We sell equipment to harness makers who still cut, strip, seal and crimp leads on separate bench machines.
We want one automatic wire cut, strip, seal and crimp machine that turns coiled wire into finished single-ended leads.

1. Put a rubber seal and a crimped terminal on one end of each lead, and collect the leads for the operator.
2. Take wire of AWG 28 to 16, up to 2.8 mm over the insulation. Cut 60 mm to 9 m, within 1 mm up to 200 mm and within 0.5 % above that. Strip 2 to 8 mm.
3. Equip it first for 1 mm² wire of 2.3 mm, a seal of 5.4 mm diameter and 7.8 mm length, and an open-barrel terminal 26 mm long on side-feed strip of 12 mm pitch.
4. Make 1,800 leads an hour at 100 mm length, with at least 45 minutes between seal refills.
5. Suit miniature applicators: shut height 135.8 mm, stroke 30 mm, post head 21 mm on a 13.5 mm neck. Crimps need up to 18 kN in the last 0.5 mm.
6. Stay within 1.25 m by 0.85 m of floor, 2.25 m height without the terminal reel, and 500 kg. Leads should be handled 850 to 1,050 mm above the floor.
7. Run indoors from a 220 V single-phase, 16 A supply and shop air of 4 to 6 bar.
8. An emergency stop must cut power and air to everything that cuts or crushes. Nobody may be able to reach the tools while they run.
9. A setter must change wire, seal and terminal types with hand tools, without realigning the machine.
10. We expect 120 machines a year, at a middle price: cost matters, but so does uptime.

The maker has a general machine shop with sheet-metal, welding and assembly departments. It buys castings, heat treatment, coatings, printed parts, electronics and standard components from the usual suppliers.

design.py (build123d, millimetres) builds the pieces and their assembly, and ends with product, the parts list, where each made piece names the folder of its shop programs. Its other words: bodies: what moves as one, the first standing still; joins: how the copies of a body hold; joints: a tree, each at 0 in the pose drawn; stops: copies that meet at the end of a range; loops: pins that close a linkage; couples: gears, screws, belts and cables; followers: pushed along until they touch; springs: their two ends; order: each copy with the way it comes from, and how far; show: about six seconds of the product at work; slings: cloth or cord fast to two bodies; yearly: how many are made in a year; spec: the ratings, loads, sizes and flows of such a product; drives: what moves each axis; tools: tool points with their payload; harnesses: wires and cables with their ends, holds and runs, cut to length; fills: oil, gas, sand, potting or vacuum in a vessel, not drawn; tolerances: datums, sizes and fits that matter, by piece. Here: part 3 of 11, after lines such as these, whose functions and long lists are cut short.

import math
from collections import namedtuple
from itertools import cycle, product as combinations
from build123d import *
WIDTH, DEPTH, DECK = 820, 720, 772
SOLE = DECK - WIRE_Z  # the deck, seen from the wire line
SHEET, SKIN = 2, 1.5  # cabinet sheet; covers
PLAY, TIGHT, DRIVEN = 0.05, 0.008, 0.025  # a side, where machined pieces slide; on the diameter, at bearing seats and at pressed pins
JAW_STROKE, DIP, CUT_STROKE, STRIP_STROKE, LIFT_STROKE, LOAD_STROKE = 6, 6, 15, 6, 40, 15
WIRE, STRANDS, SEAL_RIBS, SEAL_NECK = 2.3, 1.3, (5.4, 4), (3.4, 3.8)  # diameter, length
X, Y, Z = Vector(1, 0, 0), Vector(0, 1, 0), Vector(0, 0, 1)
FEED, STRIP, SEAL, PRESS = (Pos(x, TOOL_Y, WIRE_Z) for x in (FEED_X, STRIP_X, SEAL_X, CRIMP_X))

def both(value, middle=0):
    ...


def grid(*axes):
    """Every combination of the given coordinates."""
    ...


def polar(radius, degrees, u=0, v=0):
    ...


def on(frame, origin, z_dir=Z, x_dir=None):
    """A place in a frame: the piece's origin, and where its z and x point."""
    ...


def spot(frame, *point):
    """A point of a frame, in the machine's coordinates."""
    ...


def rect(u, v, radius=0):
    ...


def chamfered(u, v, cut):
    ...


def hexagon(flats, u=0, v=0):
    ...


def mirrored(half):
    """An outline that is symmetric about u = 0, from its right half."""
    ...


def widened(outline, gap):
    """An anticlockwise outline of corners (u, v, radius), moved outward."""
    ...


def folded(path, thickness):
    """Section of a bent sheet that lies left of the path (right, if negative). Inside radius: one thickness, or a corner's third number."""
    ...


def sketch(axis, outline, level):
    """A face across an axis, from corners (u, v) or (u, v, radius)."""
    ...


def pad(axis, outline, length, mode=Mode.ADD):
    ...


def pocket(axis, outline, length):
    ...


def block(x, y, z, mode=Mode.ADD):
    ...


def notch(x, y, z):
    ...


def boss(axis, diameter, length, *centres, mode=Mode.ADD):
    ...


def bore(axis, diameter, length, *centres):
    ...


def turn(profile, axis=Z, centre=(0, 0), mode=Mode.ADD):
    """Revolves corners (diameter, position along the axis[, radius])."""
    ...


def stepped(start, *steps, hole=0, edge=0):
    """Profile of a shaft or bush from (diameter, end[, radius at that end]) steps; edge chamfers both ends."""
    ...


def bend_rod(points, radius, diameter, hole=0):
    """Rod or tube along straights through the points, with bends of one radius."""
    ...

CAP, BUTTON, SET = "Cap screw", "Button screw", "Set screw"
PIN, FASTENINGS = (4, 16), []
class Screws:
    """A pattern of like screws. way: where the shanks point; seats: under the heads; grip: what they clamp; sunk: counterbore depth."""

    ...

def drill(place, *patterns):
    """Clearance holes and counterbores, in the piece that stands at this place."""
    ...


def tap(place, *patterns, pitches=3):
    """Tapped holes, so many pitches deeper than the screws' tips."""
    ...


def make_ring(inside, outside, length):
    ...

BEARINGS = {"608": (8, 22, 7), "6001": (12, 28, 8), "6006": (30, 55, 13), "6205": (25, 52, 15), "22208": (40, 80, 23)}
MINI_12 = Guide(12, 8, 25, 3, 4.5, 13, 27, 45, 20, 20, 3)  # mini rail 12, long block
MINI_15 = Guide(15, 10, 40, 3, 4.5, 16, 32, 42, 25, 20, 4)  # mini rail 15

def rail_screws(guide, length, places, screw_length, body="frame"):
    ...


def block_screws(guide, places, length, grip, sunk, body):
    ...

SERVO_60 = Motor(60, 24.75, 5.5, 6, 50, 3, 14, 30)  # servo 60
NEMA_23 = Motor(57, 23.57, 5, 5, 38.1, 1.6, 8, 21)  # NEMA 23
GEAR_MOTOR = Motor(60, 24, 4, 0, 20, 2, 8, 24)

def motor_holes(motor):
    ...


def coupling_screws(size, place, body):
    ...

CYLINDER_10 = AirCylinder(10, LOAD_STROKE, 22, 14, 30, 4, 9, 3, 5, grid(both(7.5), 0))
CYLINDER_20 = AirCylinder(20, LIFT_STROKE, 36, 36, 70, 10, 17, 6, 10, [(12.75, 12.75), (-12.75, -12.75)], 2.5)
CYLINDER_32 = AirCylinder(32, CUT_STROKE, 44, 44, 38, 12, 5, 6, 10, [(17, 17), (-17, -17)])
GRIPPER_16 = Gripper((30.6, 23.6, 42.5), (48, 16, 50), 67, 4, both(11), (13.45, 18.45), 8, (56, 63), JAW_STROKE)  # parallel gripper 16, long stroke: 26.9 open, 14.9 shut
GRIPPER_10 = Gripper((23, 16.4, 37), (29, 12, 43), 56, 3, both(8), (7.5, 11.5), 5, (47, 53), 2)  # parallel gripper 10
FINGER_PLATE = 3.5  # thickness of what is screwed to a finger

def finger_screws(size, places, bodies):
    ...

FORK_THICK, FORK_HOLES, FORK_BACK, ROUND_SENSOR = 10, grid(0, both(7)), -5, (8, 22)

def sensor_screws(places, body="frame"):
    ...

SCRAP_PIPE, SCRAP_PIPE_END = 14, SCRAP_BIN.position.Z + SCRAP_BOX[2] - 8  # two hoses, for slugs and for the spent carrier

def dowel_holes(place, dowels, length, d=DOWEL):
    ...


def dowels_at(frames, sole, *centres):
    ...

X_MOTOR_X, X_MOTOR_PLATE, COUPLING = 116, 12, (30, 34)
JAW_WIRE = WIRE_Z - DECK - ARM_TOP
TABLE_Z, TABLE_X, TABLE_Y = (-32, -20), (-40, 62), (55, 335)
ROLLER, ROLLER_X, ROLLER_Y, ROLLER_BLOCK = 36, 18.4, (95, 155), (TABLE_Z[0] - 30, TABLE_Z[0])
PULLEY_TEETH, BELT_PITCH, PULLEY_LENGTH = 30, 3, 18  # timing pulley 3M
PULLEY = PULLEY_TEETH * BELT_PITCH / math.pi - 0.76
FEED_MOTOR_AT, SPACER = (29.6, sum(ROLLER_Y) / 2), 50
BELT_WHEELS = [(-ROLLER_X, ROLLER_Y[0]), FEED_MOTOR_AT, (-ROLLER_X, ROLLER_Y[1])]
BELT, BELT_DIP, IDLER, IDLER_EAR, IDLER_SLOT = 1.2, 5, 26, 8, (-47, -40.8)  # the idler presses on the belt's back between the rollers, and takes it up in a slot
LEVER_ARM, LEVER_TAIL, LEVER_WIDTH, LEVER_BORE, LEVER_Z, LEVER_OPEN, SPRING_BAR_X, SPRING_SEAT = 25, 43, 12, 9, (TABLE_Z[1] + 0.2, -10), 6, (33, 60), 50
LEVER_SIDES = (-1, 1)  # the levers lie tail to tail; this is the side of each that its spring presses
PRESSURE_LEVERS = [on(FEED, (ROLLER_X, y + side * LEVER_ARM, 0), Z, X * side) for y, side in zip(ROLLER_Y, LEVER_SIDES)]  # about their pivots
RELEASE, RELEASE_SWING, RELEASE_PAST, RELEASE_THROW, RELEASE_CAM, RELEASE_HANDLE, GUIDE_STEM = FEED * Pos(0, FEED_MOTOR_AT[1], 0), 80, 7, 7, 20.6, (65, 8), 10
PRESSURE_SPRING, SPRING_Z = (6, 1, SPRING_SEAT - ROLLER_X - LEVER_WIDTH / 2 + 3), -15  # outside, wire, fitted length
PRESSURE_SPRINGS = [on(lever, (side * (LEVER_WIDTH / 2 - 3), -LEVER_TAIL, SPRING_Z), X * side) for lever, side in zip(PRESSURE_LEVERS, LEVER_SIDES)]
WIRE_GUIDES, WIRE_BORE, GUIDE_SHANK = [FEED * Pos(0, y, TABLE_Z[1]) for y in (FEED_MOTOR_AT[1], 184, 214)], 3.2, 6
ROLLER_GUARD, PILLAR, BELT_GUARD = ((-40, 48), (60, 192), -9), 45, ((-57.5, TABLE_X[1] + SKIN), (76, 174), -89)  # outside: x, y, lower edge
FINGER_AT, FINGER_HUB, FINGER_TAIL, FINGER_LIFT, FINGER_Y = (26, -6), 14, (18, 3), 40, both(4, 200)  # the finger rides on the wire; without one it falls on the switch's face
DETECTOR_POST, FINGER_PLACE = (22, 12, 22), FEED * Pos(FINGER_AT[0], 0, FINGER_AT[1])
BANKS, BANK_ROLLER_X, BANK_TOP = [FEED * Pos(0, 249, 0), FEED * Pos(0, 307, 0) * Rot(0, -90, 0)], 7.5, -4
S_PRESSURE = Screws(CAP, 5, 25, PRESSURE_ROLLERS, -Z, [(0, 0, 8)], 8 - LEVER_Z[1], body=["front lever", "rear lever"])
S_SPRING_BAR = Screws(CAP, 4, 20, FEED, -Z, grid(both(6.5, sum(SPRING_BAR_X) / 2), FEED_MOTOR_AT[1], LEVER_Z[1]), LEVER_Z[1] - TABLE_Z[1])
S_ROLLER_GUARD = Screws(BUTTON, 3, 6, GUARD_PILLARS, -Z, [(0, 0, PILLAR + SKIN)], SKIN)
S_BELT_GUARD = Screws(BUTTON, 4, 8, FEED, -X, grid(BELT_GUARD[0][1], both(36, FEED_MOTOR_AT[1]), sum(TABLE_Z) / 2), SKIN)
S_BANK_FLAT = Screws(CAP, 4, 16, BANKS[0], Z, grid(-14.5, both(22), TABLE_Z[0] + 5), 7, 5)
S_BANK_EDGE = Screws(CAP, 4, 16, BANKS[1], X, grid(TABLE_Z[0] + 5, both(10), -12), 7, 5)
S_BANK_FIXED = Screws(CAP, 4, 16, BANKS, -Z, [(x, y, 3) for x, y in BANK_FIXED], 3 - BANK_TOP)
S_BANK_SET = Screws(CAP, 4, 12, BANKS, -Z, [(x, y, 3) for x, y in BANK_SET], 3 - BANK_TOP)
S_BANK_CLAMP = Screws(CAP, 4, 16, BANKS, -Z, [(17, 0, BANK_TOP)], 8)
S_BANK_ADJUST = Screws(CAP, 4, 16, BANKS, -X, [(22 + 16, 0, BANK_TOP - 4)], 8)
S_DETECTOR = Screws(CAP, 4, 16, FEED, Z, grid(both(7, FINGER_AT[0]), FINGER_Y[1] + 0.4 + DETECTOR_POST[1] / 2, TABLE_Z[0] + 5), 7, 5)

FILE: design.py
def make_feed_belt():
    def loop(thick):
        radius, way = PULLEY / 2 + thick, [(x, y, PULLEY / 2 + thick) for x, y in BELT_WHEELS]
        return widened([*way, (BELT_DIP - ROLLER_X, FEED_MOTOR_AT[1], IDLER / 2 + BELT - thick + 0.01)], radius)
    across = (ROLLER_BLOCK[0] - PULLEY_LENGTH + 1.2, ROLLER_BLOCK[0] - 7.8)
    with BuildPart() as part:
        pad(Z, loop(BELT - 0.01), across)
        pocket(Z, loop(0.01), across)
    return part.part


def make_idler_hub():
    with BuildPart() as part:
        turn(stepped(0, (10, 9), (15, PULLEY_LENGTH - 2), (10, PULLEY_LENGTH + 1), hole=5.1))
    return part.part


def make_belt_idler():
    with BuildPart() as part:
        turn(stepped(7, (IDLER, PULLEY_LENGTH), edge=0.5))
        turn(stepped(7, (10.4, 8.9), (15.2, PULLEY_LENGTH - 1.9), (10.4, PULLEY_LENGTH)), mode=Mode.SUBTRACT)
    return part.part


def make_detector_post():
    width, depth, height = DETECTOR_POST
    face = FINGER_Y[1] + 0.4
    with BuildPart() as part:
        block(both(width / 2, FINGER_AT[0]), (face, face + depth), (TABLE_Z[1], TABLE_Z[1] + height))
        bore(Y, 5, (face, face + depth), FINGER_AT)  # M5
        tap(FEED, S_DETECTOR)
    return part.part


def make_detector_finger():
    """About its pivot. Its heel stands on the table when it has fallen, its tail when it is lifted for threading."""
    table, shoe, tip, (reach, end) = TABLE_Z[1] - FINGER_AT[1], TABLE_Z[1] + 8 - FINGER_AT[1], -FINGER_AT[0] - 5, FINGER_TAIL
    tail = polar(reach, FINGER_LIFT + math.degrees(math.asin((table + end) / reach)))
    with BuildPart() as part:
        pad(Y, [(tip, shoe, 1.5), (-19, shoe, 3.2), (-16, table, 1), (-11, table, 1), (-6, -FINGER_HUB / 2, 3.2), (4, -FINGER_HUB / 2, 6), (9, tail[1] - end, 4),
                (tail[0], tail[1] - end), (tail[0], tail[1] + end), (9, tail[1] + end, 4), (0, FINGER_HUB / 2 + 1, 8), (tip, shoe + 4, 1.5)], FINGER_Y)
        boss(Y, 2 * end, FINGER_Y, tail)
        bore(Y, LEVER_PIVOT, FINGER_Y)
    return part.part


def make_pressure_lever():
    half, tail = LEVER_WIDTH / 2, LEVER_ARM + FEED_MOTOR_AT[1] - ROLLER_Y[0] - 1
    with BuildPart() as part:
        pad(Z, mirrored([(half, -tail, 1), (half, -12, 8), (8, -6, 8), (8, 8, 7.5)]), LEVER_Z)
        bore(Z, LEVER_BORE, LEVER_Z)
        for side in LEVER_SIDES:
            bore(X, PRESSURE_SPRING[0] + 1, (side * (half - 3), side * half), (-LEVER_TAIL, SPRING_Z))
        tap(PRESSURE_LEVERS[0], S_PRESSURE, pitches=4)
    return part.part


def make_release_cam():
    """It turns on the front wire guide; drawn with its handle along -x."""
    (length, width), hub = RELEASE_HANDLE, GUIDE_STEM / 2 + 3
    centre = polar(RELEASE_THROW, RELEASE_PAST - RELEASE_SWING / 2)
    with BuildPart() as part:
        pad(Z, [(-length, width / 2, 3), (-length, -width / 2, 3), (-12, -width / 2, 6), polar(RELEASE_CAM / 2, -125, *centre), polar(RELEASE_CAM / 2, 60, *centre), (5, hub, 6), (-5, hub, 6), (-11, width / 2, 6)], LEVER_Z)
        boss(Z, RELEASE_CAM, LEVER_Z, centre)
        bore(Z, GUIDE_STEM, LEVER_Z)
    return part.part


def make_roller_guard():
    ((left, right), (front, back), low), top, bend = ROLLER_GUARD, TABLE_Z[1] + PILLAR + SKIN, 2 * SKIN
    with BuildPart() as part:
        pad(Y, folded([(left, low), (left, top), (right, top), (right, low)], -SKIN), (front + bend, back - bend))
        pad(X, folded([(front, low), (front, top), (back, top), (back, low)], -SKIN), (left + bend, right - bend))
        pocket(Y, rect(7, (low - 5, 4), 3), (front, back))  # for the wire and the guide tube
        for y in ROLLER_Y:  # to watch the wire through the rollers
            pocket(Z, rect(4, both(20, y), 2), (top - SKIN, top))
        drill(FEED, S_ROLLER_GUARD)
    return part.part


def make_belt_guard():
    ((left, right), (front, back), low), top, bend = BELT_GUARD, TABLE_Z[0] - 0.5, 2 * SKIN
    with BuildPart() as part:
        pad(Y, folded([(left, top), (left, low), (right, low), (right, TABLE_Z[1])], SKIN), (front + bend, back - bend))
        pad(X, folded([(front, top), (front, low), (back, low), (back, top)], SKIN), (left + bend, right - bend))
        pocket(Z, rect(*(both(NEMA_23.side / 2 + 0.5, middle) for middle in FEED_MOTOR_AT), 2), (low, low + SKIN))
        drill(FEED, S_BELT_GUARD)
    return part.part


def make_pivot_bush():
    with BuildPart() as part:
        turn(stepped(TABLE_Z[1], (LEVER_BORE - PLAY, LEVER_Z[1] + 0.2), (12, LEVER_Z[1] + 2.2), hole=5.3, edge=0.3))
    return part.part


def make_pressure_hub():
    with BuildPart() as part:
        turn(stepped(LEVER_Z[1], (10, -4), (16, 4), (10, 8), hole=5.1))
    return part.part


def make_pressure_tyre():
    with BuildPart() as part:
        turn(stepped(-7, (ROLLER, 7), edge=1))
        turn(stepped(-7, (10.4, -4.1), (16.2, 4.1), (10.4, 7)), mode=Mode.SUBTRACT)
    return part.part


def make_spring_bar():
    """Its deep bores keep the springs straight."""
    with BuildPart() as part:
        block(SPRING_BAR_X, both(19, FEED_MOTOR_AT[1]), (TABLE_Z[1], LEVER_Z[1]))
        bore(X, PRESSURE_SPRING[0] + 0.8, (SPRING_BAR_X[0], SPRING_SEAT), *[spot(FEED.inverse() * spring, 0, 0, 0)[1:] for spring in PRESSURE_SPRINGS])
        drill(FEED, S_SPRING_BAR)
    return part.part


def make_coil_spring(outside, wire, length):
    return make_ring(outside - 2 * wire, outside, length)


def make_wire_guide():
    """Pressed into the table with its eye on the wire line."""
    with BuildPart() as part:
        turn(stepped(-8, (GUIDE_SHANK + DRIVEN, 0), (GUIDE_STEM - PLAY, LEVER_Z[1] + 0.2 - TABLE_Z[1]), (12, 6 - TABLE_Z[1]), edge=0.5))
        bore(Y, WIRE_BORE, 12, (0, -TABLE_Z[1]))
    return part.part


def make_straightener_base():
    with BuildPart() as part:
        pad(Y, [(TABLE_Z[1], TABLE_Z[1]), (30, TABLE_Z[1]), (30, BANK_TOP), (24, BANK_TOP), (24, BANK_TOP - 8), (0, BANK_TOP - 8), (0, BANK_TOP), (TABLE_Z[1], BANK_TOP)], 54)
        tap(BANKS[0], S_BANK_FIXED, S_BANK_FLAT, S_BANK_CLAMP, S_BANK_ADJUST)
        tap(BANKS[1], S_BANK_EDGE)
    return part.part


def make_straightener_slide():
    thick = (BANK_TOP - 8, BANK_TOP)
    with BuildPart() as part:
        block((2, 22), 34, thick)
        pocket(Z, rect((13.5, 20.5), 4.5, 2.25), thick)
        tap(BANKS[0], S_BANK_SET, pitches=5)
    return part.part


def make_groove_hub():
    with BuildPart() as part:
        turn(stepped(0, (6, 2), (8, 6), (6, 7), hole=4.1))
    return part.part


def make_groove_roller():
    with BuildPart() as part:
        turn([(6.2, 1), (15, 1), (15, 2.4), (12.6, 4), (15, 5.6), (15, 6.6), (6.2, 6.6), (6.2, 6.1), (8.2, 6.1), (8.2, 1.9), (6.2, 1.9)])
    return part.part


# ---------------------------------------------------------------- cut-off head
HEAD_Y, HEAD_X, HEAD_TOP, HOUSING_LOW, HOUSING_FRONT = (23, 35), (-25.5, 61.5), 208, 66, -22
STAND_Y, STAND_X, STAND_LOW, STAND_TOP = (HEAD_Y[1], HEAD_Y[1] + 12), (111, 168), 59, 150
SHEAR_Y, CUT_RAIL, CUT_BLOCK_Z, CUT_SLIDE_Z, CUT_BRACKET_Z = -4, 95, 105, (30, 145), (150, 160)
EDGE_ANGLE, CUT_BLADE_Y, CUT_APEX, GUIDE_TUBE, GUIDE_TUBE_Y = 30, (SHEAR_Y - 2, SHEAR_Y), CUT_STROKE - 2.5, 6, (8, ROLLER_Y[0] - ROLLER / 2)
FOOT_BLOCK, FOOT_BLOCK_SOLE = (57, 52, 66), 14
FOOT_BLOCKS = [FEED * Pos(sum(STAND_X) / 2, STAND_Y[1], SOLE), STRIP * Pos(0, 45, SOLE)]
CUT_RAIL_PLACE, CUT_BLOCK = (on(FEED, (0, HEAD_Y[0], z), -Y, Z) for z in (87.5, CUT_BLOCK_Z))
CUT_ROD_Y, CUT_BLADE_TOP = (HOUSING_FRONT + HEAD_Y[0]) / 2, 57
CUT_SLIDE_Y, CUT_SLIDE_GRIP = (CUT_ROD_Y - CYLINDER_32.rod / 2, HEAD_Y[0] - MINI_12.top), 6.5
CUT_CYLINDER = on(FEED, (0, CUT_ROD_Y, CUT_BRACKET_Z[1]), -Z)
PILLARS = [on(FEED, (x, HEAD_Y[0], z), -Y) for x, z in ((-20, 136), (24, 136), (26, 198))]
NOZZLE_BASE, CUTTER_HOSES = (112, 100), (44, 178)
S_FOOT_BLOCK = Screws(CAP, 8, 25, FOOT_BLOCKS, -Z, grid(both(17), 28, FOOT_BLOCK_SOLE), FOOT_BLOCK_SOLE)
FOOT_DOWELS = dowels_at(FOOT_BLOCKS, 0, *grid(both(20), 43))
S_STAND = Screws(CAP, 6, 25, FOOT_BLOCKS[0], Y, grid(both(19), -12, (24, 56)), 12)
S_HEAD_PLATE = Screws(CAP, 6, 25, FEED, -Y, grid(46, STAND_Y[1], (80, 135)), 12)
S_CUT_RAIL = rail_screws(MINI_12, CUT_RAIL, CUT_RAIL_PLACE, 10)
S_CUT_SLIDE = block_screws(MINI_12, CUT_BLOCK, 10, CUT_SLIDE_GRIP, CUT_SLIDE_Y[1] - CUT_SLIDE_Y[0] - CUT_SLIDE_GRIP, "cut-off")
S_CUT_BLADE = Screws(CAP, 4, 8, FEED, Y, grid(0, SHEAR_Y - 2, (38, 50)), 2, body="cut-off")
S_CUT_BRACKET = Screws(CAP, 4, 20, FEED, -Y, grid((-6, 6), HEAD_Y[1], sum(CUT_BRACKET_Z) / 2), 12)
S_CUT_CYLINDER = Screws(CAP, 5, 20, CUT_CYLINDER, -Z, [(x, y, 10) for x, y in CYLINDER_32.holes], 10)
S_DIE = Screws(CAP, 4, 20, FEED, Y, grid(both(7.5), HEAD_Y[0] - 13, -7), 13, 14)
S_HOUSING = Screws(BUTTON, 3, 6, PILLARS, -Z, [(0, 0, PILLAR + SKIN)], SKIN)


def make_foot_block():
    width, depth, height = FOOT_BLOCK
    with BuildPart() as part:
        pad(X, [(0, 0), (depth, 0), (depth, FOOT_BLOCK_SOLE), (18, FOOT_BLOCK_SOLE), (18, height), (0, height)], width)
        dowel_holes(FOOT_BLOCKS[0], FOOT_DOWELS[:2], (0, FOOT_BLOCK_SOLE))
        drill(FOOT_BLOCKS[0], S_FOOT_BLOCK)
        tap(FOOT_BLOCKS[0], S_STAND, pitches=6)
    return part.part


def make_cutter_stand():
    with BuildPart() as part:
        pad(Y, [(STAND_X[0], SOLE), (STAND_X[1], SOLE), (STAND_X[1], -22), (131, STAND_TOP), (30, STAND_TOP), (30, STAND_LOW), (STAND_X[0], STAND_LOW, 4)], STAND_Y)
        bore(Y, 9.73, STAND_Y, NOZZLE_BASE)  # G1/8
        drill(FEED, S_STAND, S_HEAD_PLATE)
    return part.part


def make_head_plate():
    with BuildPart() as part:
        pad(Y, [(-15, -30), (HEAD_X[1], -30), (HEAD_X[1], HEAD_TOP), (HEAD_X[0], HEAD_TOP), (HEAD_X[0], HOUSING_LOW + 2), (-15, HOUSING_LOW + 2, 4)], HEAD_Y)
        pocket(Y, rect((14, 44), (12, HOUSING_LOW), 4), HEAD_Y)
        bore(Y, GUIDE_TUBE + 0.2, HEAD_Y)
        bore(Y, 24, HEAD_Y, CUTTER_HOSES)
        bore(Y, 3, HEAD_Y, *[spot(FEED.inverse() * p, 0, 0, 0)[::2] for p in PILLARS])  # M3
        drill(FEED, S_CUT_BRACKET)
        tap(FEED, S_HEAD_PLATE, S_CUT_RAIL)
        tap(FEED, S_DIE, pitches=8)
    return part.part


def make_cutter_bracket():
    with BuildPart() as part:
        block(CYLINDER_32.width + 2, (CUT_ROD_Y - CYLINDER_32.depth / 2, HEAD_Y[0]), CUT_BRACKET_Z)
        bore(Z, 21, CUT_BRACKET_Z, (0, sum(CUT_SLIDE_Y) / 2))  # for the slide's neck
        drill(FEED, S_CUT_CYLINDER)
        tap(FEED, S_CUT_BRACKET)
    return part.part


def make_cutter_slide():
    top, half, neck = CUT_BRACKET_Z[1] - CYLINDER_32.reach, MINI_12.block_width / 2 + 1, CYLINDER_32.rod / 2
    with BuildPart() as part:
        pad(Y, mirrored([(half, CUT_SLIDE_Z[0]), (half, CUT_SLIDE_Z[1]), (neck, CUT_SLIDE_Z[1], 4.5), (neck, top)]), CUT_SLIDE_Y)
        notch(2 * half, (CUT_SLIDE_Y[0], SHEAR_Y), (CUT_SLIDE_Z[0], CUT_BLADE_TOP))  # the blade's seat
        bore(Z, CYLINDER_32.stud, (top - 14, top), (0, CUT_ROD_Y))  # M6
        drill(FEED, S_CUT_SLIDE)
        tap(FEED, S_CUT_BLADE)
    return part.part


def vee_edge(apex, mouth, thick, flat_side):
    """A 90 degree V that opens toward -z, bevelled from one side; flat_side is the y that stays flat."""
    other, rise = thick[0] + thick[1] - flat_side, abs(thick[1] - thick[0]) / math.tan(math.radians(EDGE_ANGLE)) * math.sqrt(2)
    sections = [sketch(Y, [(0, z), (-(z - mouth), mouth), (z - mouth, mouth)], y) for y, z in ((flat_side, apex), (other, apex + rise))]
    loft(sections, ruled=True, mode=Mode.SUBTRACT)


def make_cut_blade():
    with BuildPart() as part:
        block(22, CUT_BLADE_Y, (8, CUT_BLADE_TOP))
        vee_edge(CUT_APEX, 7, CUT_BLADE_Y, SHEAR_Y)
        drill(FEED, S_CUT_BLADE)
    return part.part


def make_cut_die():
    with BuildPart() as part:
        block(28, (SHEAR_Y + PLAY, HEAD_Y[0]), (-14, 10))
        bore(Y, WIRE_BORE, (SHEAR_Y, HEAD_Y[0]))
        bore(Y, GUIDE_TUBE - DRIVEN, (GUIDE_TUBE_Y[0], HEAD_Y[0]))
        drill(FEED, S_DIE)
    return part.part


def make_guide_tube():
    length = GUIDE_TUBE_Y[1] - GUIDE_TUBE_Y[0]
    with BuildPart() as part:
        turn([(WIRE_BORE, 0), (GUIDE_TUBE - 0.6, 0), (GUIDE_TUBE, 1), (GUIDE_TUBE, length), (5, length), (WIRE_BORE, length - 0.9)])
    return part.part


def make_cutter_housing():
    left, right, top, bend = HEAD_X[0] - 0.2, HEAD_X[1] + 0.2, HEAD_TOP + 4, 2 * SKIN
    with BuildPart() as part:
        pad(Z, folded([(left, HEAD_Y[1] - 0.5), (left, HOUSING_FRONT), (right, HOUSING_FRONT), (right, HEAD_Y[1] - 0.5)], -SKIN), (HOUSING_LOW, top - bend))
        pad(X, folded([(HOUSING_FRONT - SKIN, top - 10), (HOUSING_FRONT - SKIN, top), (HEAD_Y[1], top)], -SKIN), (left + SKIN, right - SKIN))
        drill(FEED, S_HOUSING)
    return part.part


NOZZLE_WAY = [(NOZZLE_BASE[0], 20, NOZZLE_BASE[1]), (121, 6, 104), (134, -4, 114), (145, -14, 128), (152, -23, 144), (149, -32, 161), (136, -39, 172), (119, -44, 175), (102, -48, 170),
              (87, -51, 162), (73, -52, 151), (61, -53, 138), (51, -54, 123), (44, -54, 108), (38, -54, 93), (36, -54, 79)]


def make_nozzle_hose():
    """Snap-together ball links."""
    with BuildPart() as part:
        for a, b in zip(NOZZLE_WAY, NOZZLE_WAY[1:]):
            way = Vector(b) - Vector(a)
            with Locations(Plane(a, z_dir=way)):
                Cone(4.2, 7.4, way.length - 2, align=(Align.CENTER, Align.CENTER, Align.MIN))
            with Locations(Plane(b, z_dir=way)):
                Sphere(8)
        with Locations(NOZZLE_WAY[0]):
            Sphere(6.5)
        notch(400, (NOZZLE_WAY[0][1] + 3, 60), 400)
        notch(400, 400, (0, NOZZLE_WAY[-1][2] - 4))
    return part.part


def make_nozzle_base():
    with BuildPart() as part:
        pad(Y, hexagon(15, *NOZZLE_BASE), (STAND_Y[0] - 7, STAND_Y[0]))
        turn(stepped(NOZZLE_WAY[0][1] + 3, (12, STAND_Y[0]), (9.73, STAND_Y[0] + 7)), Y, NOZZLE_BASE)  # G1/8
        bore(Y, 5, (NOZZLE_WAY[0][1] + 5, STAND_Y[1]), NOZZLE_BASE)
    return part.part


def make_nozzle_tip():
    x, y, z = NOZZLE_WAY[-1]
    with BuildPart() as part:
        turn([(3, z - 4), (14, z - 4), (12, z - 10), (5.5, z - 28), (3, z - 28)], Z, (x, y))
    return part.part


# ---------------------------------------------------------------- stripper
STRIP_AXIS, STRIP_BODY, COLUMN_Y = -2, 62, (29, 45)
STRIP_HOUSING, STRIP_MOTOR_Z, STRIP_FLOOR, STRIP_ROOM, RETAINER, BLADE_TIP = (102, 190), 205, 124, 44, 3, (1, 14)
CARRIAGE_Z, CARRIAGE_WIDTH, CARRIAGE_FRONT, BLADE, BLADE_CLAMP, STRIP_BLOCK_Z, STRIP_RAIL, STRIP_NUT, STRIP_NUT_LOW = (18, 74), 70, -25, (16, 4), 8, 40, 150, 24, 56
BLADE_TAIL, BLADE_TAIL_Z, TAIL_CLEAR = 26, (57, 65), 0.4
BLADE_LAP = -0.02  # the face that passes the other blade
BLADE_STEP = rect((BLADE_LAP, BLADE[1]), (-BLADE[1], BLADE_TIP[1]), 1)
STRIP_SCREW = STRIP * Pos(0, STRIP_AXIS, 0)

SHIELD_SEAT, SHIELD_Z = 18, (-CARRIAGE_Z[0] - 10, CARRIAGE_Z[0] + 6)
STRIP_MOTOR = on(STRIP_SCREW, (0, 0, STRIP_MOTOR_Z), -Z)
STRIP_SIDES = [STRIP, STRIP * Rot(0, 180, 0)]  # upper and lower carriage
STRIP_BLADES = [STRIP * Pos(0, CARRIAGE_FRONT + 2, 0), STRIP * Pos(0, CARRIAGE_FRONT + 2, 0) * Rot(180, 0, 0)]
STRIP_RAIL_PLACE = on(STRIP, (0, COLUMN_Y[0], 0), -Y, Z)
STRIP_BLOCKS = [on(side, (0, COLUMN_Y[0], STRIP_BLOCK_Z), -Y, Z) for side in STRIP_SIDES]
STRIP_NUTS = [side * Pos(0, STRIP_AXIS, CARRIAGE_Z[1]) for side in STRIP_SIDES]
STRIP_STOPS = [(12, side * (STRIP_BLOCK_Z + z)) for side in (1, -1) for z in (MINI_15.block_length / 2 + 2, -MINI_15.block_length / 2 - STRIP_STROKE - 2)]
STRIP_BEARINGS = [STRIP_SCREW * Pos(0, 0, STRIP_FLOOR - 8 * k) for k in (2, 1)]
SUCTION, SUCTION_AT, SUCTION_LOW = 10, (-45, -15), SOLE - 90
COLLAR, COLLAR_SCREW_Z, EJECTOR = STRIP * Pos(*SUCTION_AT, SOLE), 14, STRIP * Pos(*SUCTION_AT, SUCTION_LOW)
CARRIER_DROP = (92, -6)  # where the spent carrier goes down through the deck, in the press's frame
COLLARS = [COLLAR, PRESS * Pos(*CARRIER_DROP, SOLE)]
STRIP_SENSOR = on(STRIP, (-23, COLUMN_Y[0], -CARRIAGE_Z[1] - 7), -Y, Z)
STRIP_BODIES = ["upper blade", "lower blade"]
STRIP_COUPLING = STRIP_SCREW * Pos(0, 0, 156)
S_STRIP_COUPLING = coupling_screws(COUPLING, STRIP_COUPLING, "stripper screw")
S_STRIP_FOOT = Screws(CAP, 6, 25, FOOT_BLOCKS[1], Y, grid(both(19), -16, (24, 56)), 16)
S_STRIP_HOUSING = Screws(CAP, 6, 16, STRIP, -Y, grid(both(24), COLUMN_Y[1] - 10, (112, 160)), 6, 10)
S_STRIP_MOTOR = Screws(CAP, 5, 40, STRIP_MOTOR, Z, [(x, y, -SERVO_60.flange) for x, y in motor_holes(SERVO_60)], SERVO_60.flange + STRIP_MOTOR_Z - STRIP_HOUSING[1])
S_STRIP_RAIL = rail_screws(MINI_15, STRIP_RAIL, STRIP_RAIL_PLACE, 10)
S_CARRIAGE = block_screws(MINI_15, STRIP_BLOCKS, 20, 16.5, 21.5, STRIP_BODIES)
S_STRIP_NUT = Screws(CAP, 4, 12, STRIP_NUTS, -Z, grid(both(16), 0, 5), 5, body=STRIP_BODIES)
S_BLADE_CLAMP = Screws(CAP, 4, 12, STRIP_SIDES, Y, grid(both(22.5), CARRIAGE_FRONT - 4, both(17.5, sum(CARRIAGE_Z) / 2)), 4, 4, STRIP_BODIES)
S_RETAINER = Screws(CAP, 3, 10, STRIP_SCREW, -Z, [(*polar(17.5, a), STRIP_FLOOR + RETAINER) for a in (90, 210, 330)], RETAINER + 0.2)
S_STRIP_SENSOR = sensor_screws(STRIP_SENSOR)
S_COLLAR = Screws(CAP, 4, 16, COLLARS, -Z, grid(0, both(14), 5), 5 + SHEET)
S_SUCTION = Screws(SET, 4, 6, COLLARS, -X, [(SUCTION / 2 + 6, 0, COLLAR_SCREW_Z)])


def make_strip_column():
    with BuildPart() as part:
        block(STRIP_BODY, COLUMN_Y, (SOLE, STRIP_HOUSING[1]))
        bore(Y, PIN[0] - DRIVEN, (COLUMN_Y[0], COLUMN_Y[0] + 8), *STRIP_STOPS)
        drill(STRIP, S_STRIP_FOOT, S_STRIP_HOUSING)
        tap(STRIP, S_STRIP_RAIL, S_STRIP_SENSOR)
    return part.part


def make_strip_housing():
    window = (STRIP_FLOOR, 178)
    with BuildPart() as part:
        block(STRIP_BODY, both(STRIP_BODY / 2, STRIP_AXIS), STRIP_HOUSING)
        turn(stepped(STRIP_HOUSING[0], (22, STRIP_FLOOR - 16), (BEARINGS["6001"][1] - TIGHT, STRIP_FLOOR - 0.2), (STRIP_ROOM, STRIP_HOUSING[1])), Z, (0, STRIP_AXIS), Mode.SUBTRACT)
        pocket(Y, rect(28, window, 4.5), (-STRIP_BODY, STRIP_AXIS))
        pocket(X, rect(both(11, STRIP_AXIS - 4), (window[0] + 4, window[1]), 4.5), (-STRIP_BODY, 0))
        tap(STRIP, S_STRIP_MOTOR, S_STRIP_HOUSING, S_RETAINER)
    return part.part


def make_bearing_retainer():
    with BuildPart() as part:
        turn(stepped(STRIP_FLOOR, (STRIP_ROOM - 1, STRIP_FLOOR + RETAINER), hole=24))
        drill(STRIP_SCREW, S_RETAINER)
    return part.part


def make_strip_motor_plate():
    with BuildPart() as part:
        pad(Z, chamfered(STRIP_BODY, both(STRIP_BODY / 2, STRIP_AXIS), 1), (STRIP_HOUSING[1], STRIP_MOTOR_Z))
        turn(stepped(STRIP_HOUSING[1], (40, STRIP_MOTOR_Z - 3.5), (SERVO_60.spigot, STRIP_MOTOR_Z)), Z, (0, STRIP_AXIS), Mode.SUBTRACT)
        drill(STRIP, S_STRIP_MOTOR)
    return part.part


def make_twin_screw():
    """Tr16x4: right-handed above the wire, left-handed below."""
    with BuildPart() as part:
        turn(stepped(-CARRIAGE_Z[1] - 10, (16, STRIP_FLOOR - 16), (12, STRIP_FLOOR + 12), (10, 171), edge=0.5))
    return part.part


def make_strip_nut():
    with BuildPart() as part:
        pad(Z, rect(42, 26, 8), (0, 5))
        boss(Z, STRIP_NUT, (STRIP_NUT_LOW - CARRIAGE_Z[1], 0))
        bore(Z, 16.1, 60)
        drill(STRIP_NUTS[0], S_STRIP_NUT)
    return part.part


def make_screw_shield():
    """Pressed into the lower carriage, it slides in the upper one, and keeps slugs and strands from screw and nut."""
    (low, top), hole, free, tight = SHIELD_Z, 16.4, SHIELD_SEAT - 0.4, SHIELD_SEAT + 0.06
    with BuildPart() as part:
        turn([(hole, top), (free, top), (free, 1 - CARRIAGE_Z[0]), (tight, -CARRIAGE_Z[0]), (tight, low + 0.3), (tight - 0.6, low), (hole, low)])
    return part.part


def blade_outline(tip, play=0, clear=0):
    """The flanks centre the blade, and the end of its wide tail sets its height. Its seat has play at the flanks, and stands clear of the tail's sides."""
    half, wide, (shoulder, end) = BLADE[0] / 2 + play, BLADE_TAIL / 2 + clear, BLADE_TAIL_Z
    return mirrored([(half, tip), (half, shoulder - 2 * play, 1.5), (wide, shoulder - 2 * play, 3), (wide, end, 3)])


def make_blade_carriage():
    with BuildPart() as part:
        block(CARRIAGE_WIDTH, (CARRIAGE_FRONT + 0.2, COLUMN_Y[0] - MINI_15.top), CARRIAGE_Z)  # the blade stands proud, to be clamped
        block((19, CARRIAGE_WIDTH / 2), (COLUMN_Y[0] - MINI_15.top, COLUMN_Y[0] - 8), (CARRIAGE_Z[1] - 8, CARRIAGE_Z[1]))  # flag for the home switch
        turn(stepped(CARRIAGE_Z[0], (SHIELD_SEAT, STRIP_NUT_LOW), (STRIP_NUT + 0.1, CARRIAGE_Z[1])), Z, (0, STRIP_AXIS), Mode.SUBTRACT)
        pocket(Y, blade_outline(CARRIAGE_Z[0] - 5, PLAY, TAIL_CLEAR), (CARRIAGE_FRONT, CARRIAGE_FRONT + BLADE[1]))
        drill(STRIP, S_CARRIAGE)
        tap(STRIP, S_STRIP_NUT, S_BLADE_CLAMP)
    return part.part


def make_blade_clamp():
    with BuildPart() as part:
        pad(Y, chamfered(CARRIAGE_WIDTH, CARRIAGE_Z, 6), (CARRIAGE_FRONT - BLADE_CLAMP, CARRIAGE_FRONT))
        drill(STRIP, S_BLADE_CLAMP)
    return part.part


def make_strip_blade():
    """The two blades pass each other at y = 0."""
    half, tip = BLADE[1] / 2, BLADE_TIP[0]
    with BuildPart() as part:
        pad(Y, blade_outline(tip), BLADE[1])
        pocket(X, BLADE_STEP, BLADE[0])
        vee_edge(STRIP_STROKE + 0.2, tip - 1, (-half, BLADE_LAP), BLADE_LAP)
    return part.part


SUCTION_WAY, SUCTION_BEND = [(-12, SUCTION_AT[1], 0), (*SUCTION_AT, 0), (*SUCTION_AT, SUCTION_LOW)], 20
SLUG_HOOD_Y, SLUG_MOUTH, SLUG_WALL = (CARRIAGE_FRONT + BLADE[1] + 0.5, STRIP_AXIS - SHIELD_SEAT / 2 - 0.3), 8, 1.2  # between blades and screw shield


def make_suction_tube():
    with BuildPart() as part:
        bend_rod(SUCTION_WAY, SUCTION_BEND, SUCTION, SUCTION - 2)
    return part.part


def make_slug_hood():
    """The wire's end stands in its mouth, so the slug comes free inside. 80 l/min make 21 m/s there, and a slug floats at 5."""
    (end, axis, _), (front, back), half = SUCTION_WAY[0], SLUG_HOOD_Y, SLUG_MOUTH / 2
    with BuildPart() as part:
        pad(Y, rect((end, half + 1.5), SLUG_MOUTH + 3, 3), SLUG_HOOD_Y)
        boss(X, SUCTION + 4, (end - 10, end + 2), (axis, 0))
        bore(X, SUCTION + 0.2, (end - 10, end), (axis, 0))
        pocket(X, rect((front + SLUG_WALL, back - SLUG_WALL), SLUG_MOUTH, 2.5), (end - 1, 0))
        pocket(Y, rect(SLUG_MOUTH, SLUG_MOUTH, 1.5), (front, back - SLUG_WALL))
    return part.part


def make_tube_collar():
    with BuildPart() as part:
        pad(Z, rect(20, 38, 8), (0, 5))
        boss(Z, 18, (5, 20))
        bore(Z, SUCTION + 0.1, (0, 20))
        drill(COLLAR, S_COLLAR)
        tap(COLLAR, S_SUCTION)
        bore(X, S_SUCTION.d, (0, 9), (0, COLLAR_SCREW_Z))
    return part.part


def make_ejector():
    with BuildPart() as part:
        turn(stepped(15, (18, 0), (30, -35), (SUCTION, -60), hole=8))
        bore(Z, SUCTION - 0.08, (0, 15))  # push-in 10
        bore(X, 4, (6, 15), (0, -18))  # push-in 4
    return part.part


def make_scrap_pipe():
    with BuildPart() as part:
        turn(stepped(SCRAP_PIPE_END - DECK, (SCRAP_PIPE, SUCTION_LOW - SOLE - 35), hole=SUCTION - 1))  # stretched over its spigot
    return part.part


# ---------------------------------------------------------------- seal station
SEAL_WIDTH, SEAL_RIB, SEAL_Y, SEAL_FLOOR, SEAL_BACK = 74, 11, (45, 78), 66, 235
SEAL_FOOT, SEAL_TOP, HOPPER_WIDTH, HOPPER_Y, HOPPER_TOP, NOSE_TOP = SOLE + 12, (400, 413), 95, (90, 320), 605, 557
BAR_Y, BAR_WIDTH, BAR_Z, LIFT_RAIL, LIFT_BLOCK_Z, LIFT_Y = (SEAL_Y[0], SEAL_FLOOR - MINI_12.top), 28, (110, 396), 170, (205, 283), 69
HOLDER_Y, SEAL_BORE, LOADER_Y, SHUTTLE_Y, SHUTTLE_LOW, LOADER_TOP, LOADER_LEFT = (-16.5, -6.5), 5.2, (-6, 26), (-3, 5), 35, 52, -42
SHUTTLE_RIGHT, ARM_ELBOW, ARM_THICK, SEAL_WAY, SEAL_MOUTH = 8, 106, 10, 5.8, 7  # the way in shuttle and loader, and the lead-in to shuttle and holder
SHUTTLE_STOP = (SHUTTLE_RIGHT + LOAD_STROKE + 2, sum(SHUTTLE_Y) / 2)
# The bin keeps the drum's floor covered, and its vanes rain the seals on the track. Those that hang neck down in the groove pass under the cover, whose nose
# ploughs the others off. At the groove's end a jet blows one seal at a time, ribs first, through the tube to the shuttle
DRUM_Z, DRUM, DRUM_Y, DRUM_SPOKES, BULKHEAD_Y, HOPPER_WALL = 475, 84, (160, 216), (204, 207), 240, 8
TRACK_Z, TRACK_Y, TRACK_HALF, TRACK_SIDE, PICK_UP = (DRUM_Z - 12, DRUM_Z), (139, 196), 6, 28, (15, 148)
TRACK_COVER_TOP, TRACK_GAP, PLOUGH_Y = DRUM_Z + 14, SEAL_RIBS[1] + 0.3, (162, 174)  # a seal that lies on the groove stands 4.7 high
SEAL_TUBE, SEAL_TUBE_BORE, SEAL_DROP, TUBE_SOCKETS, TRACK_SHAKE = 8, 6.4, 108, (14, DRUM_Z + 6), 0.3  # the track shakes clear of the tube
BIN_FRONT, BIN_WALL, LID_X, LID_Y = 155, 2, 60, (152, BULKHEAD_Y + 3)
LIFT_PORTS, LIFT_HOSES, DRUM_LEAD, DRUM_SCREW_Z = grid(14, (425, 473, 449)), (16, 118), (40, 545), 13.5
SEAL_SIDES = [SEAL * Pos(x, 0, 0) for x in both(SEAL_WIDTH / 2 - 5)]
LIFT_RAIL_PLACE = on(SEAL, (0, SEAL_FLOOR, 225), -Y, Z)
LIFT_BLOCKS = [on(SEAL, (0, SEAL_FLOOR, z), -Y, Z) for z in LIFT_BLOCK_Z]
LIFT_CYLINDER = on(SEAL, (0, LIFT_Y, SEAL_TOP[1]), -Z)
# At each end of the lift an ear of the hardened dog runs onto a shock absorber, whose steel nose is the stop: the upper one sets the holder on the push pin's line,
# the lower on the wire's. Throttled to 0.3 m/s, 1 kg and 190 N bring 1.2 J in the absorber's stroke, 3 kJ an hour
DOG_Z, ABSORBER, ABSORBER_STROKE, ABSORBER_AT, STOP_BLOCK = (172, 198), (8, 41, 3), 6, (20.5, 52), (11, -8, (-30, -6))  # absorber: thread, length, rod; block: width, front, along the absorber
ABSORBERS = [on(SEAL, (side * ABSORBER_AT[0], ABSORBER_AT[1], z), Z * side, X * side) for side, z in ((-1, DOG_Z[1]), (1, DOG_Z[0] - LIFT_STROKE))]
ABSORBER_RODS = [ABSORBERS[0] * Pos(0, 0, -ABSORBER_STROKE), ABSORBERS[1]]
ABSORBER_LOCKS = [on(place, (0, -ABSORBER[0] / 2 - 6, sum(STOP_BLOCK[2]) / 2), -Y) for place in ABSORBERS]
SHUTTLE_CYLINDER = on(SEAL, (LOADER_LEFT, sum(SHUTTLE_Y) / 2, LIFT_STROKE), X, Z)
PIN_CYLINDER = on(SEAL, (0, LOADER_Y[1], LIFT_STROKE), -Y, Z)
HOLDER_GRIPPER = on(SEAL, (0, -15, ARM_ELBOW), -Z)
HOLDER_FINGERS = [HOLDER_GRIPPER * Rot(0, 0, 180), HOLDER_GRIPPER]
SEAL_JET, SEAL_BARRIER = on(SEAL, (*PICK_UP, TRACK_Z[0]), -Z), on(SEAL, (LOADER_LEFT, -1, 0), -X, -Y)  # the lead's seal breaks the beam on its way to the press
GUIDE_GRIPPER = SEAL * Pos(0, -7, -JAW_WIRE)
GUIDE_FINGERS = [GUIDE_GRIPPER * Rot(0, 0, 180), GUIDE_GRIPPER]
SEAL_SUCTION = SEAL * Pos(-20, 0, LOADER_TOP + 5)
DRUM_MOTOR = on(SEAL, (0, BULKHEAD_Y + HOPPER_WALL, DRUM_Z), -Y, Z)
VIBRATOR = SEAL * Pos(-LOAD_STROKE, 135, SEAL_TOP[1])
INLET = on(SEAL, (9, HOPPER_Y[0], 582), -Y)
IONISER, IONISER_Z, CLIP_Z = SEAL * Pos(68, 135, 0), (277, 468), (380, 399)
S_SEAL_SIDE = Screws(CAP, 4, 20, SEAL_SIDES, Y, grid(0, SEAL_FLOOR, (-130, -40, 180, 325)), SEAL_Y[1] - SEAL_FLOOR, SEAL_FLOOR - SEAL_Y[0])
S_SEAL_SOLE = Screws(CAP, 5, 16, SEAL_SIDES, Z, grid(0, (100, 215), SOLE + 6), 6, 6)
S_SEAL_FOOT = Screws(CAP, 6, 25, SEAL, -Z, grid(both(43), (80, 225), SEAL_FOOT), SEAL_FOOT - SOLE)
SEAL_DOWELS = dowels_at([SEAL], SOLE, (-42, 205), (42, 100))
S_SEAL_TOP = Screws(CAP, 5, 16, SEAL_SIDES, -Z, grid(0, (135, 215), SEAL_TOP[1] - 6), 7, 6)
S_LIFT_RAIL = rail_screws(MINI_12, LIFT_RAIL, LIFT_RAIL_PLACE, 10)
S_LIFT_BAR = block_screws(MINI_12, LIFT_BLOCKS, 8, 4.5, 3.5, "seal lift")
S_LIFT_CYLINDER = Screws(CAP, 5, 16, LIFT_CYLINDER, -Z, [(x, y, 7) for x, y in CYLINDER_20.holes], 7, 6)
S_ROD_BLOCK = Screws(CAP, 4, 12, SEAL, Y, grid(both(10), BAR_Y[0] + 4, 387), 4, 4, "seal lift")
S_DOG = Screws(CAP, 5, 16, SEAL, Y, [(0, BAR_Y[0] - 8, 182)], 8, body="seal lift")
S_HOLDER_ARM = Screws(CAP, 4, 16, SEAL, Y, grid(0, BAR_Y[0] - 8, (127, 139)), 8, body="seal lift")
S_HOLDER_GRIPPER = Screws(CAP, 3, 10, HOLDER_GRIPPER, Z, grid(GRIPPER_10.mount, 0, -5), 5, ARM_THICK - 5, "seal lift")
S_HOLDER = finger_screws(GRIPPER_10, HOLDER_FINGERS, ["left holder", "right holder"])
S_STOP_BLOCK = Screws(CAP, 4, 16, ABSORBERS, -Y, grid(0, SEAL_Y[1] - 2 - ABSORBER_AT[1], both(7, sum(STOP_BLOCK[2]) / 2)), SEAL_Y[1] - 2 - SEAL_FLOOR, 2)
S_SEAL_BARRIER = Screws(CAP, 3, 20, SEAL_BARRIER, -Z, [(x, y, FORK_THICK) for x, y in FORK_HOLES], FORK_THICK)
S_LOADER = Screws(CAP, 5, 20, SEAL, -Y, grid(both(15), SEAL_Y[1], 4), SEAL_Y[1] - SEAL_FLOOR)
S_LOADER_CAP = Screws(CAP, 3, 10, SEAL, -Z, grid(both(25), 17, LOADER_TOP + 5), 5)
S_SMALL_CYLINDER = Screws(CAP, 3, 35, [SHUTTLE_CYLINDER, PIN_CYLINDER], Z, [(x, y, -CYLINDER_10.length) for x, y in CYLINDER_10.holes], CYLINDER_10.length)
S_SHELF = Screws(CAP, 5, 20, SEAL, -Y, grid(both(12), SEAL_Y[1], -JAW_WIRE - 6), SEAL_Y[1] - SEAL_FLOOR)
S_GUIDE_GRIPPER = Screws(CAP, 4, 20, GUIDE_GRIPPER, Z, grid(GRIPPER_16.mount, 0, -12), 12)
S_GUIDE_HALF = finger_screws(GRIPPER_16, GUIDE_FINGERS, ["left guide", "right guide"])
HOPPER_WALLS = (HOPPER_Y[0], BULKHEAD_Y)
S_HOPPER_WALL = Screws(CAP, 4, 20, SEAL, Z, grid(both(42), [y + HOPPER_WALL / 2 for y in HOPPER_WALLS], SEAL_TOP[0]), SEAL_TOP[1] - SEAL_TOP[0])
S_HOOD = Screws(BUTTON, 4, 8, SEAL, -Z, grid(both(41.5), [y + HOPPER_WALL / 2 for y in HOPPER_WALLS], HOPPER_TOP), SKIN)
S_DRUM_MOTOR = Screws(CAP, 4, 8, DRUM_MOTOR, -Z, [(x, y, 3) for x, y in motor_holes(GEAR_MOTOR)], 3, HOPPER_WALL - 3)
S_DRUM = Screws(SET, 4, 6, DRUM_MOTOR, -X, [(9.5, 0, DRUM_SCREW_Z)], body="drum")
S_VIBRATOR = Screws(CAP, 4, 20, VIBRATOR, Z, grid(0, both(14), SEAL_TOP[0] - SEAL_TOP[1]), SEAL_TOP[1] - SEAL_TOP[0])
S_TRACK = Screws(CAP, 3, 10, VIBRATOR, -Z, grid(11, both(14), TRACK_Z[0] + 6 - SEAL_TOP[1]), 6)
S_TRACK_COVER = Screws(CAP, 3, 20, SEAL, -Z, grid(TRACK_SIDE - 4, both(4.5, PICK_UP[1] - 1), TRACK_COVER_TOP), TRACK_COVER_TOP - TRACK_Z[1])
S_DRUM_SHIELD = Screws(BUTTON, 4, 8, SEAL, -Z, grid(both(30), DRUM_Y[0] + 10, SEAL_TOP[1] + SKIN), SKIN)
S_BIN = Screws(BUTTON, 4, 8, SEAL, Y, grid(both(20), BULKHEAD_Y - BIN_WALL, HOPPER_TOP - 14), BIN_WALL)
S_INLET = Screws(BUTTON, 3, 10, INLET, -Z, grid(0, both(18.5), 2), 2)
S_NOSE = Screws(BUTTON, 3, 6, SEAL, Y, grid(-36, HOPPER_Y[0] - SKIN, (568, 596)), SKIN)
S_CLIP = Screws(CAP, 4, 16, IONISER, -X, grid(-23, both(24), sum(CLIP_Z) / 2), 8)


def make_seal_channel():
    gap = SEAL_WIDTH - 2 * SEAL_RIB
    with BuildPart() as part:
        block(SEAL_WIDTH, (SEAL_FLOOR, SEAL_Y[1]), (SEAL_FOOT, SEAL_TOP[0]))
        block(SEAL_WIDTH, (SEAL_Y[0], SEAL_FLOOR), (55, SEAL_TOP[0]))  # the ribs end square
        notch(gap, (SEAL_Y[0], SEAL_FLOOR), (0, SEAL_TOP[0]))
        pocket(Y, rect(gap - 8, (325, SEAL_TOP[0] + 10), 8.5), (SEAL_FLOOR, SEAL_Y[1]))
        bore(Y, SEAL_TUBE + 1, (SEAL_FLOOR, SEAL_Y[1]), (-LOAD_STROKE, LIFT_STROKE))
        drill(SEAL, S_SEAL_SIDE, S_LOADER, S_SHELF, S_STOP_BLOCK)
        tap(SEAL, S_LIFT_RAIL)
    return part.part


def make_seal_side():
    with BuildPart() as part:
        block(10, (SEAL_Y[1], SEAL_BACK), (SEAL_FOOT, SEAL_TOP[0]))
        tap(SEAL_SIDES[1], S_SEAL_SIDE, S_SEAL_SOLE, S_SEAL_TOP, S_CLIP)
    return part.part


def make_seal_foot():
    with BuildPart() as part:
        pad(Z, rect(99, (SEAL_FLOOR - 4, SEAL_BACK + 6), 4), (SOLE, SEAL_FOOT))
        dowel_holes(SEAL, SEAL_DOWELS, (SOLE, SEAL_FOOT))
        drill(SEAL, S_SEAL_SOLE, S_SEAL_FOOT)
    return part.part


def make_seal_top():
    with BuildPart() as part:
        block(HOPPER_WIDTH, (SEAL_Y[0], HOPPER_Y[1]), SEAL_TOP)
        bore(Z, CYLINDER_20.rod + 2, SEAL_TOP, (0, LIFT_Y))
        bore(Z, SEAL_TUBE + 0.2, SEAL_TOP, (-LOAD_STROKE, SEAL_DROP))
        bore(Z, SEAL_TUBE + 1, SEAL_TOP, PICK_UP)
        bore(Z, 22, SEAL_TOP, LIFT_HOSES)
        drill(SEAL, S_SEAL_TOP, S_LIFT_CYLINDER, S_HOPPER_WALL, S_VIBRATOR)
        tap(SEAL, S_DRUM_SHIELD)
    return part.part


def make_lift_bar():
    with BuildPart() as part:
        pad(Y, mirrored([(BAR_WIDTH / 2 + 0.5, BAR_Z[0]), (BAR_WIDTH / 2 + 0.5, 362, 4.5), (25, 362), (25, BAR_Z[1])]), BAR_Y)
        drill(SEAL, S_LIFT_BAR, S_ROD_BLOCK)
        tap(SEAL, S_DOG, S_HOLDER_ARM)
    return part.part


def make_rod_block():
    with BuildPart() as part:
        pad(Z, mirrored([(25, BAR_Y[1]), (25, SEAL_FLOOR - 2), (14, SEAL_FLOOR - 2, 6.5), (14, SEAL_Y[1] - 1)]), (378, BAR_Z[1]))
        bore(Z, CYLINDER_20.stud, (378, BAR_Z[1]), (0, LIFT_Y))  # M6
        tap(SEAL, S_ROD_BLOCK)
    return part.part


def make_stop_dog():
    with BuildPart() as part:
        block(48, (BAR_Y[0] - 8, ABSORBER_AT[1] + 4), DOG_Z)
        notch(BAR_WIDTH + 1 + 2 * PLAY, (BAR_Y[0], SEAL_FLOOR), DOG_Z)  # its ears straddle the bar, so it cannot turn
        drill(SEAL, S_DOG)
    return part.part


def make_stop_block():
    width, front, length = STOP_BLOCK
    with BuildPart() as part:
        block(width, (front, SEAL_FLOOR - ABSORBER_AT[1]), length)
        bore(Z, ABSORBER[0], length)  # M8 x 1
        bore(Y, 4, (front, 0), (0, sum(length) / 2))  # M4
        tap(ABSORBERS[1], S_STOP_BLOCK)
    return part.part


ABSORBER_PISTON = (5, -11, -8)  # diameter, from, to


def make_absorber():
    """Its nose is on z = 0."""
    (d, length, rod), (piston, low, top) = ABSORBER, ABSORBER_PISTON
    with BuildPart() as part:
        turn(stepped(4 - length, (d, 0), edge=0.4))
        pad(Z, hexagon(5.5), (-length, 4 - length))
        turn(stepped(low - ABSORBER_STROKE, (piston + 2 * PLAY, top), (rod + 2 * PLAY, 0)), mode=Mode.SUBTRACT)
    return part.part


def make_absorber_rod():
    piston, low, top = ABSORBER_PISTON
    with BuildPart() as part:
        turn(stepped(low, (piston, top), (ABSORBER[2], ABSORBER_STROKE)))
    return part.part


def make_holder_arm():
    front, back, top = -23.5, BAR_Y[0], ARM_ELBOW + ARM_THICK
    with BuildPart() as part:
        pad(X, [(front, ARM_ELBOW), (back, ARM_ELBOW), (back, 146), (back - 8, 146), (back - 8, top, 4), (front + 3, top), (front, top - 3)], BAR_WIDTH)
        drill(SEAL, S_HOLDER_ARM, S_HOLDER_GRIPPER)
    return part.part


def lead_in_cone(centre, face):
    """At a bore's rear mouth."""
    turn([(0, face), (SEAL_MOUTH, face), (0, face - SEAL_MOUTH / 2)], Y, centre, Mode.SUBTRACT)


def holder_half():
    """Shut, the two halves grip the seal by its ribs; they open to let it go on the wire."""
    size, centre, knee, top = GRIPPER_10, (GRIPPER_10.stroke, LIFT_STROKE), ARM_ELBOW - GRIPPER_10.tip - 0.5, ARM_ELBOW - GRIPPER_10.guide[2] - 0.5
    inside, outside, (front, back) = size.finger[1], size.finger[1] + FINGER_PLATE, HOLDER_Y
    block((size.stroke + PLAY, outside), HOLDER_Y, (LIFT_STROKE - 8, knee))
    pad(X, [(front, knee - 2), (back, knee - 2), (back, top), (front - 2.5, top), (front - 2.5, knee + 3.5), (front, knee + 1, 3.2)], (inside, outside))
    bore(X, 3.4, (inside, outside), *[spot(SEAL.inverse() * HOLDER_GRIPPER, 0, 0, z)[1:] for z in size.holes])
    bore(Y, SEAL_BORE, HOLDER_Y, centre)
    lead_in_cone(centre, HOLDER_Y[1])


def make_right_holder_half():
    with BuildPart() as part:
        holder_half()
    return part.part


def make_left_holder_half():
    with BuildPart() as part:
        holder_half()
        mirror(about=Plane.YZ, mode=Mode.REPLACE)
    return part.part


def make_loader():
    with BuildPart() as part:
        pad(X, [(LOADER_Y[0], -12), (SEAL_FLOOR, -12), (SEAL_FLOOR, 20), (LOADER_Y[1], 20), (LOADER_Y[1], LOADER_TOP), (LOADER_Y[0], LOADER_TOP)], (LOADER_LEFT, 32))
        pocket(Z, rect((LOADER_LEFT + 5, 40), SHUTTLE_Y, 3.2), (SHUTTLE_LOW, LOADER_TOP))
        bore(Y, SEAL_WAY + 0.4, LOADER_Y, (0, LIFT_STROKE))
        bore(Y, SEAL_TUBE_BORE + 0.2, (SHUTTLE_Y[1], LOADER_Y[1]), (-LOAD_STROKE, LIFT_STROKE))
        bore(Y, SEAL_TUBE + 0.1, (TUBE_SOCKETS[0], LOADER_Y[1]), (-LOAD_STROKE, LIFT_STROKE))
        bore(Y, WIRE + 0.3, (LOADER_Y[0], 10))  # the seal bears on its rim
        bore(Z, PIN[0] - DRIVEN, (SHUTTLE_LOW - 8, SHUTTLE_LOW), SHUTTLE_STOP)
        bore(X, CYLINDER_10.rod + 1, (LOADER_LEFT, LOADER_LEFT + 9), (sum(SHUTTLE_Y) / 2, LIFT_STROKE))
        tap(SEAL, S_LOADER, S_LOADER_CAP, S_SMALL_CYLINDER, S_SEAL_BARRIER)
    return part.part


def make_loader_cap():
    with BuildPart() as part:
        block((LOADER_LEFT, 32), LOADER_Y, (LOADER_TOP, LOADER_TOP + 5))
        bore(Z, 5, (LOADER_TOP, LOADER_TOP + 5), spot(SEAL.inverse() * SEAL_SUCTION, 0, 0, 0)[:2])  # M5
        drill(SEAL, S_LOADER_CAP)
    return part.part


def make_shuttle():
    """It takes one seal across to the pin; its tail shuts the tube meanwhile."""
    left, middle = LOADER_LEFT + CYLINDER_10.reach, sum(SHUTTLE_Y) / 2
    with BuildPart() as part:
        block((left, SHUTTLE_RIGHT), (SHUTTLE_Y[0] + PLAY, SHUTTLE_Y[1] - PLAY), (SHUTTLE_LOW + PLAY, LOADER_TOP - PLAY))
        bore(Y, SEAL_WAY, SHUTTLE_Y, (-LOAD_STROKE, LIFT_STROKE))
        lead_in_cone((-LOAD_STROKE, LIFT_STROKE), SHUTTLE_Y[1])
        bore(X, CYLINDER_10.stud, (left, left + 7), (middle, LIFT_STROKE))  # M3
        pocket(Y, rect((-LOAD_STROKE - 8, 3.5 - LOAD_STROKE), (LIFT_STROKE - 3.5, LOADER_TOP + 5), 2.5), (SHUTTLE_Y[0], SHUTTLE_Y[0] + 1.5))  # the ejector draws the seal in through this
    return part.part


def make_push_pin():
    length = LOADER_Y[1] - CYLINDER_10.reach - SHUTTLE_Y[1] - 1.5
    with BuildPart() as part:
        turn(stepped(0, (SEAL_BORE - 0.6, length), edge=0.3))
        bore(Z, CYLINDER_10.stud, (0, 7))  # M3
    return part.part


FITTING, SEAL_EJECTOR = 20, 30
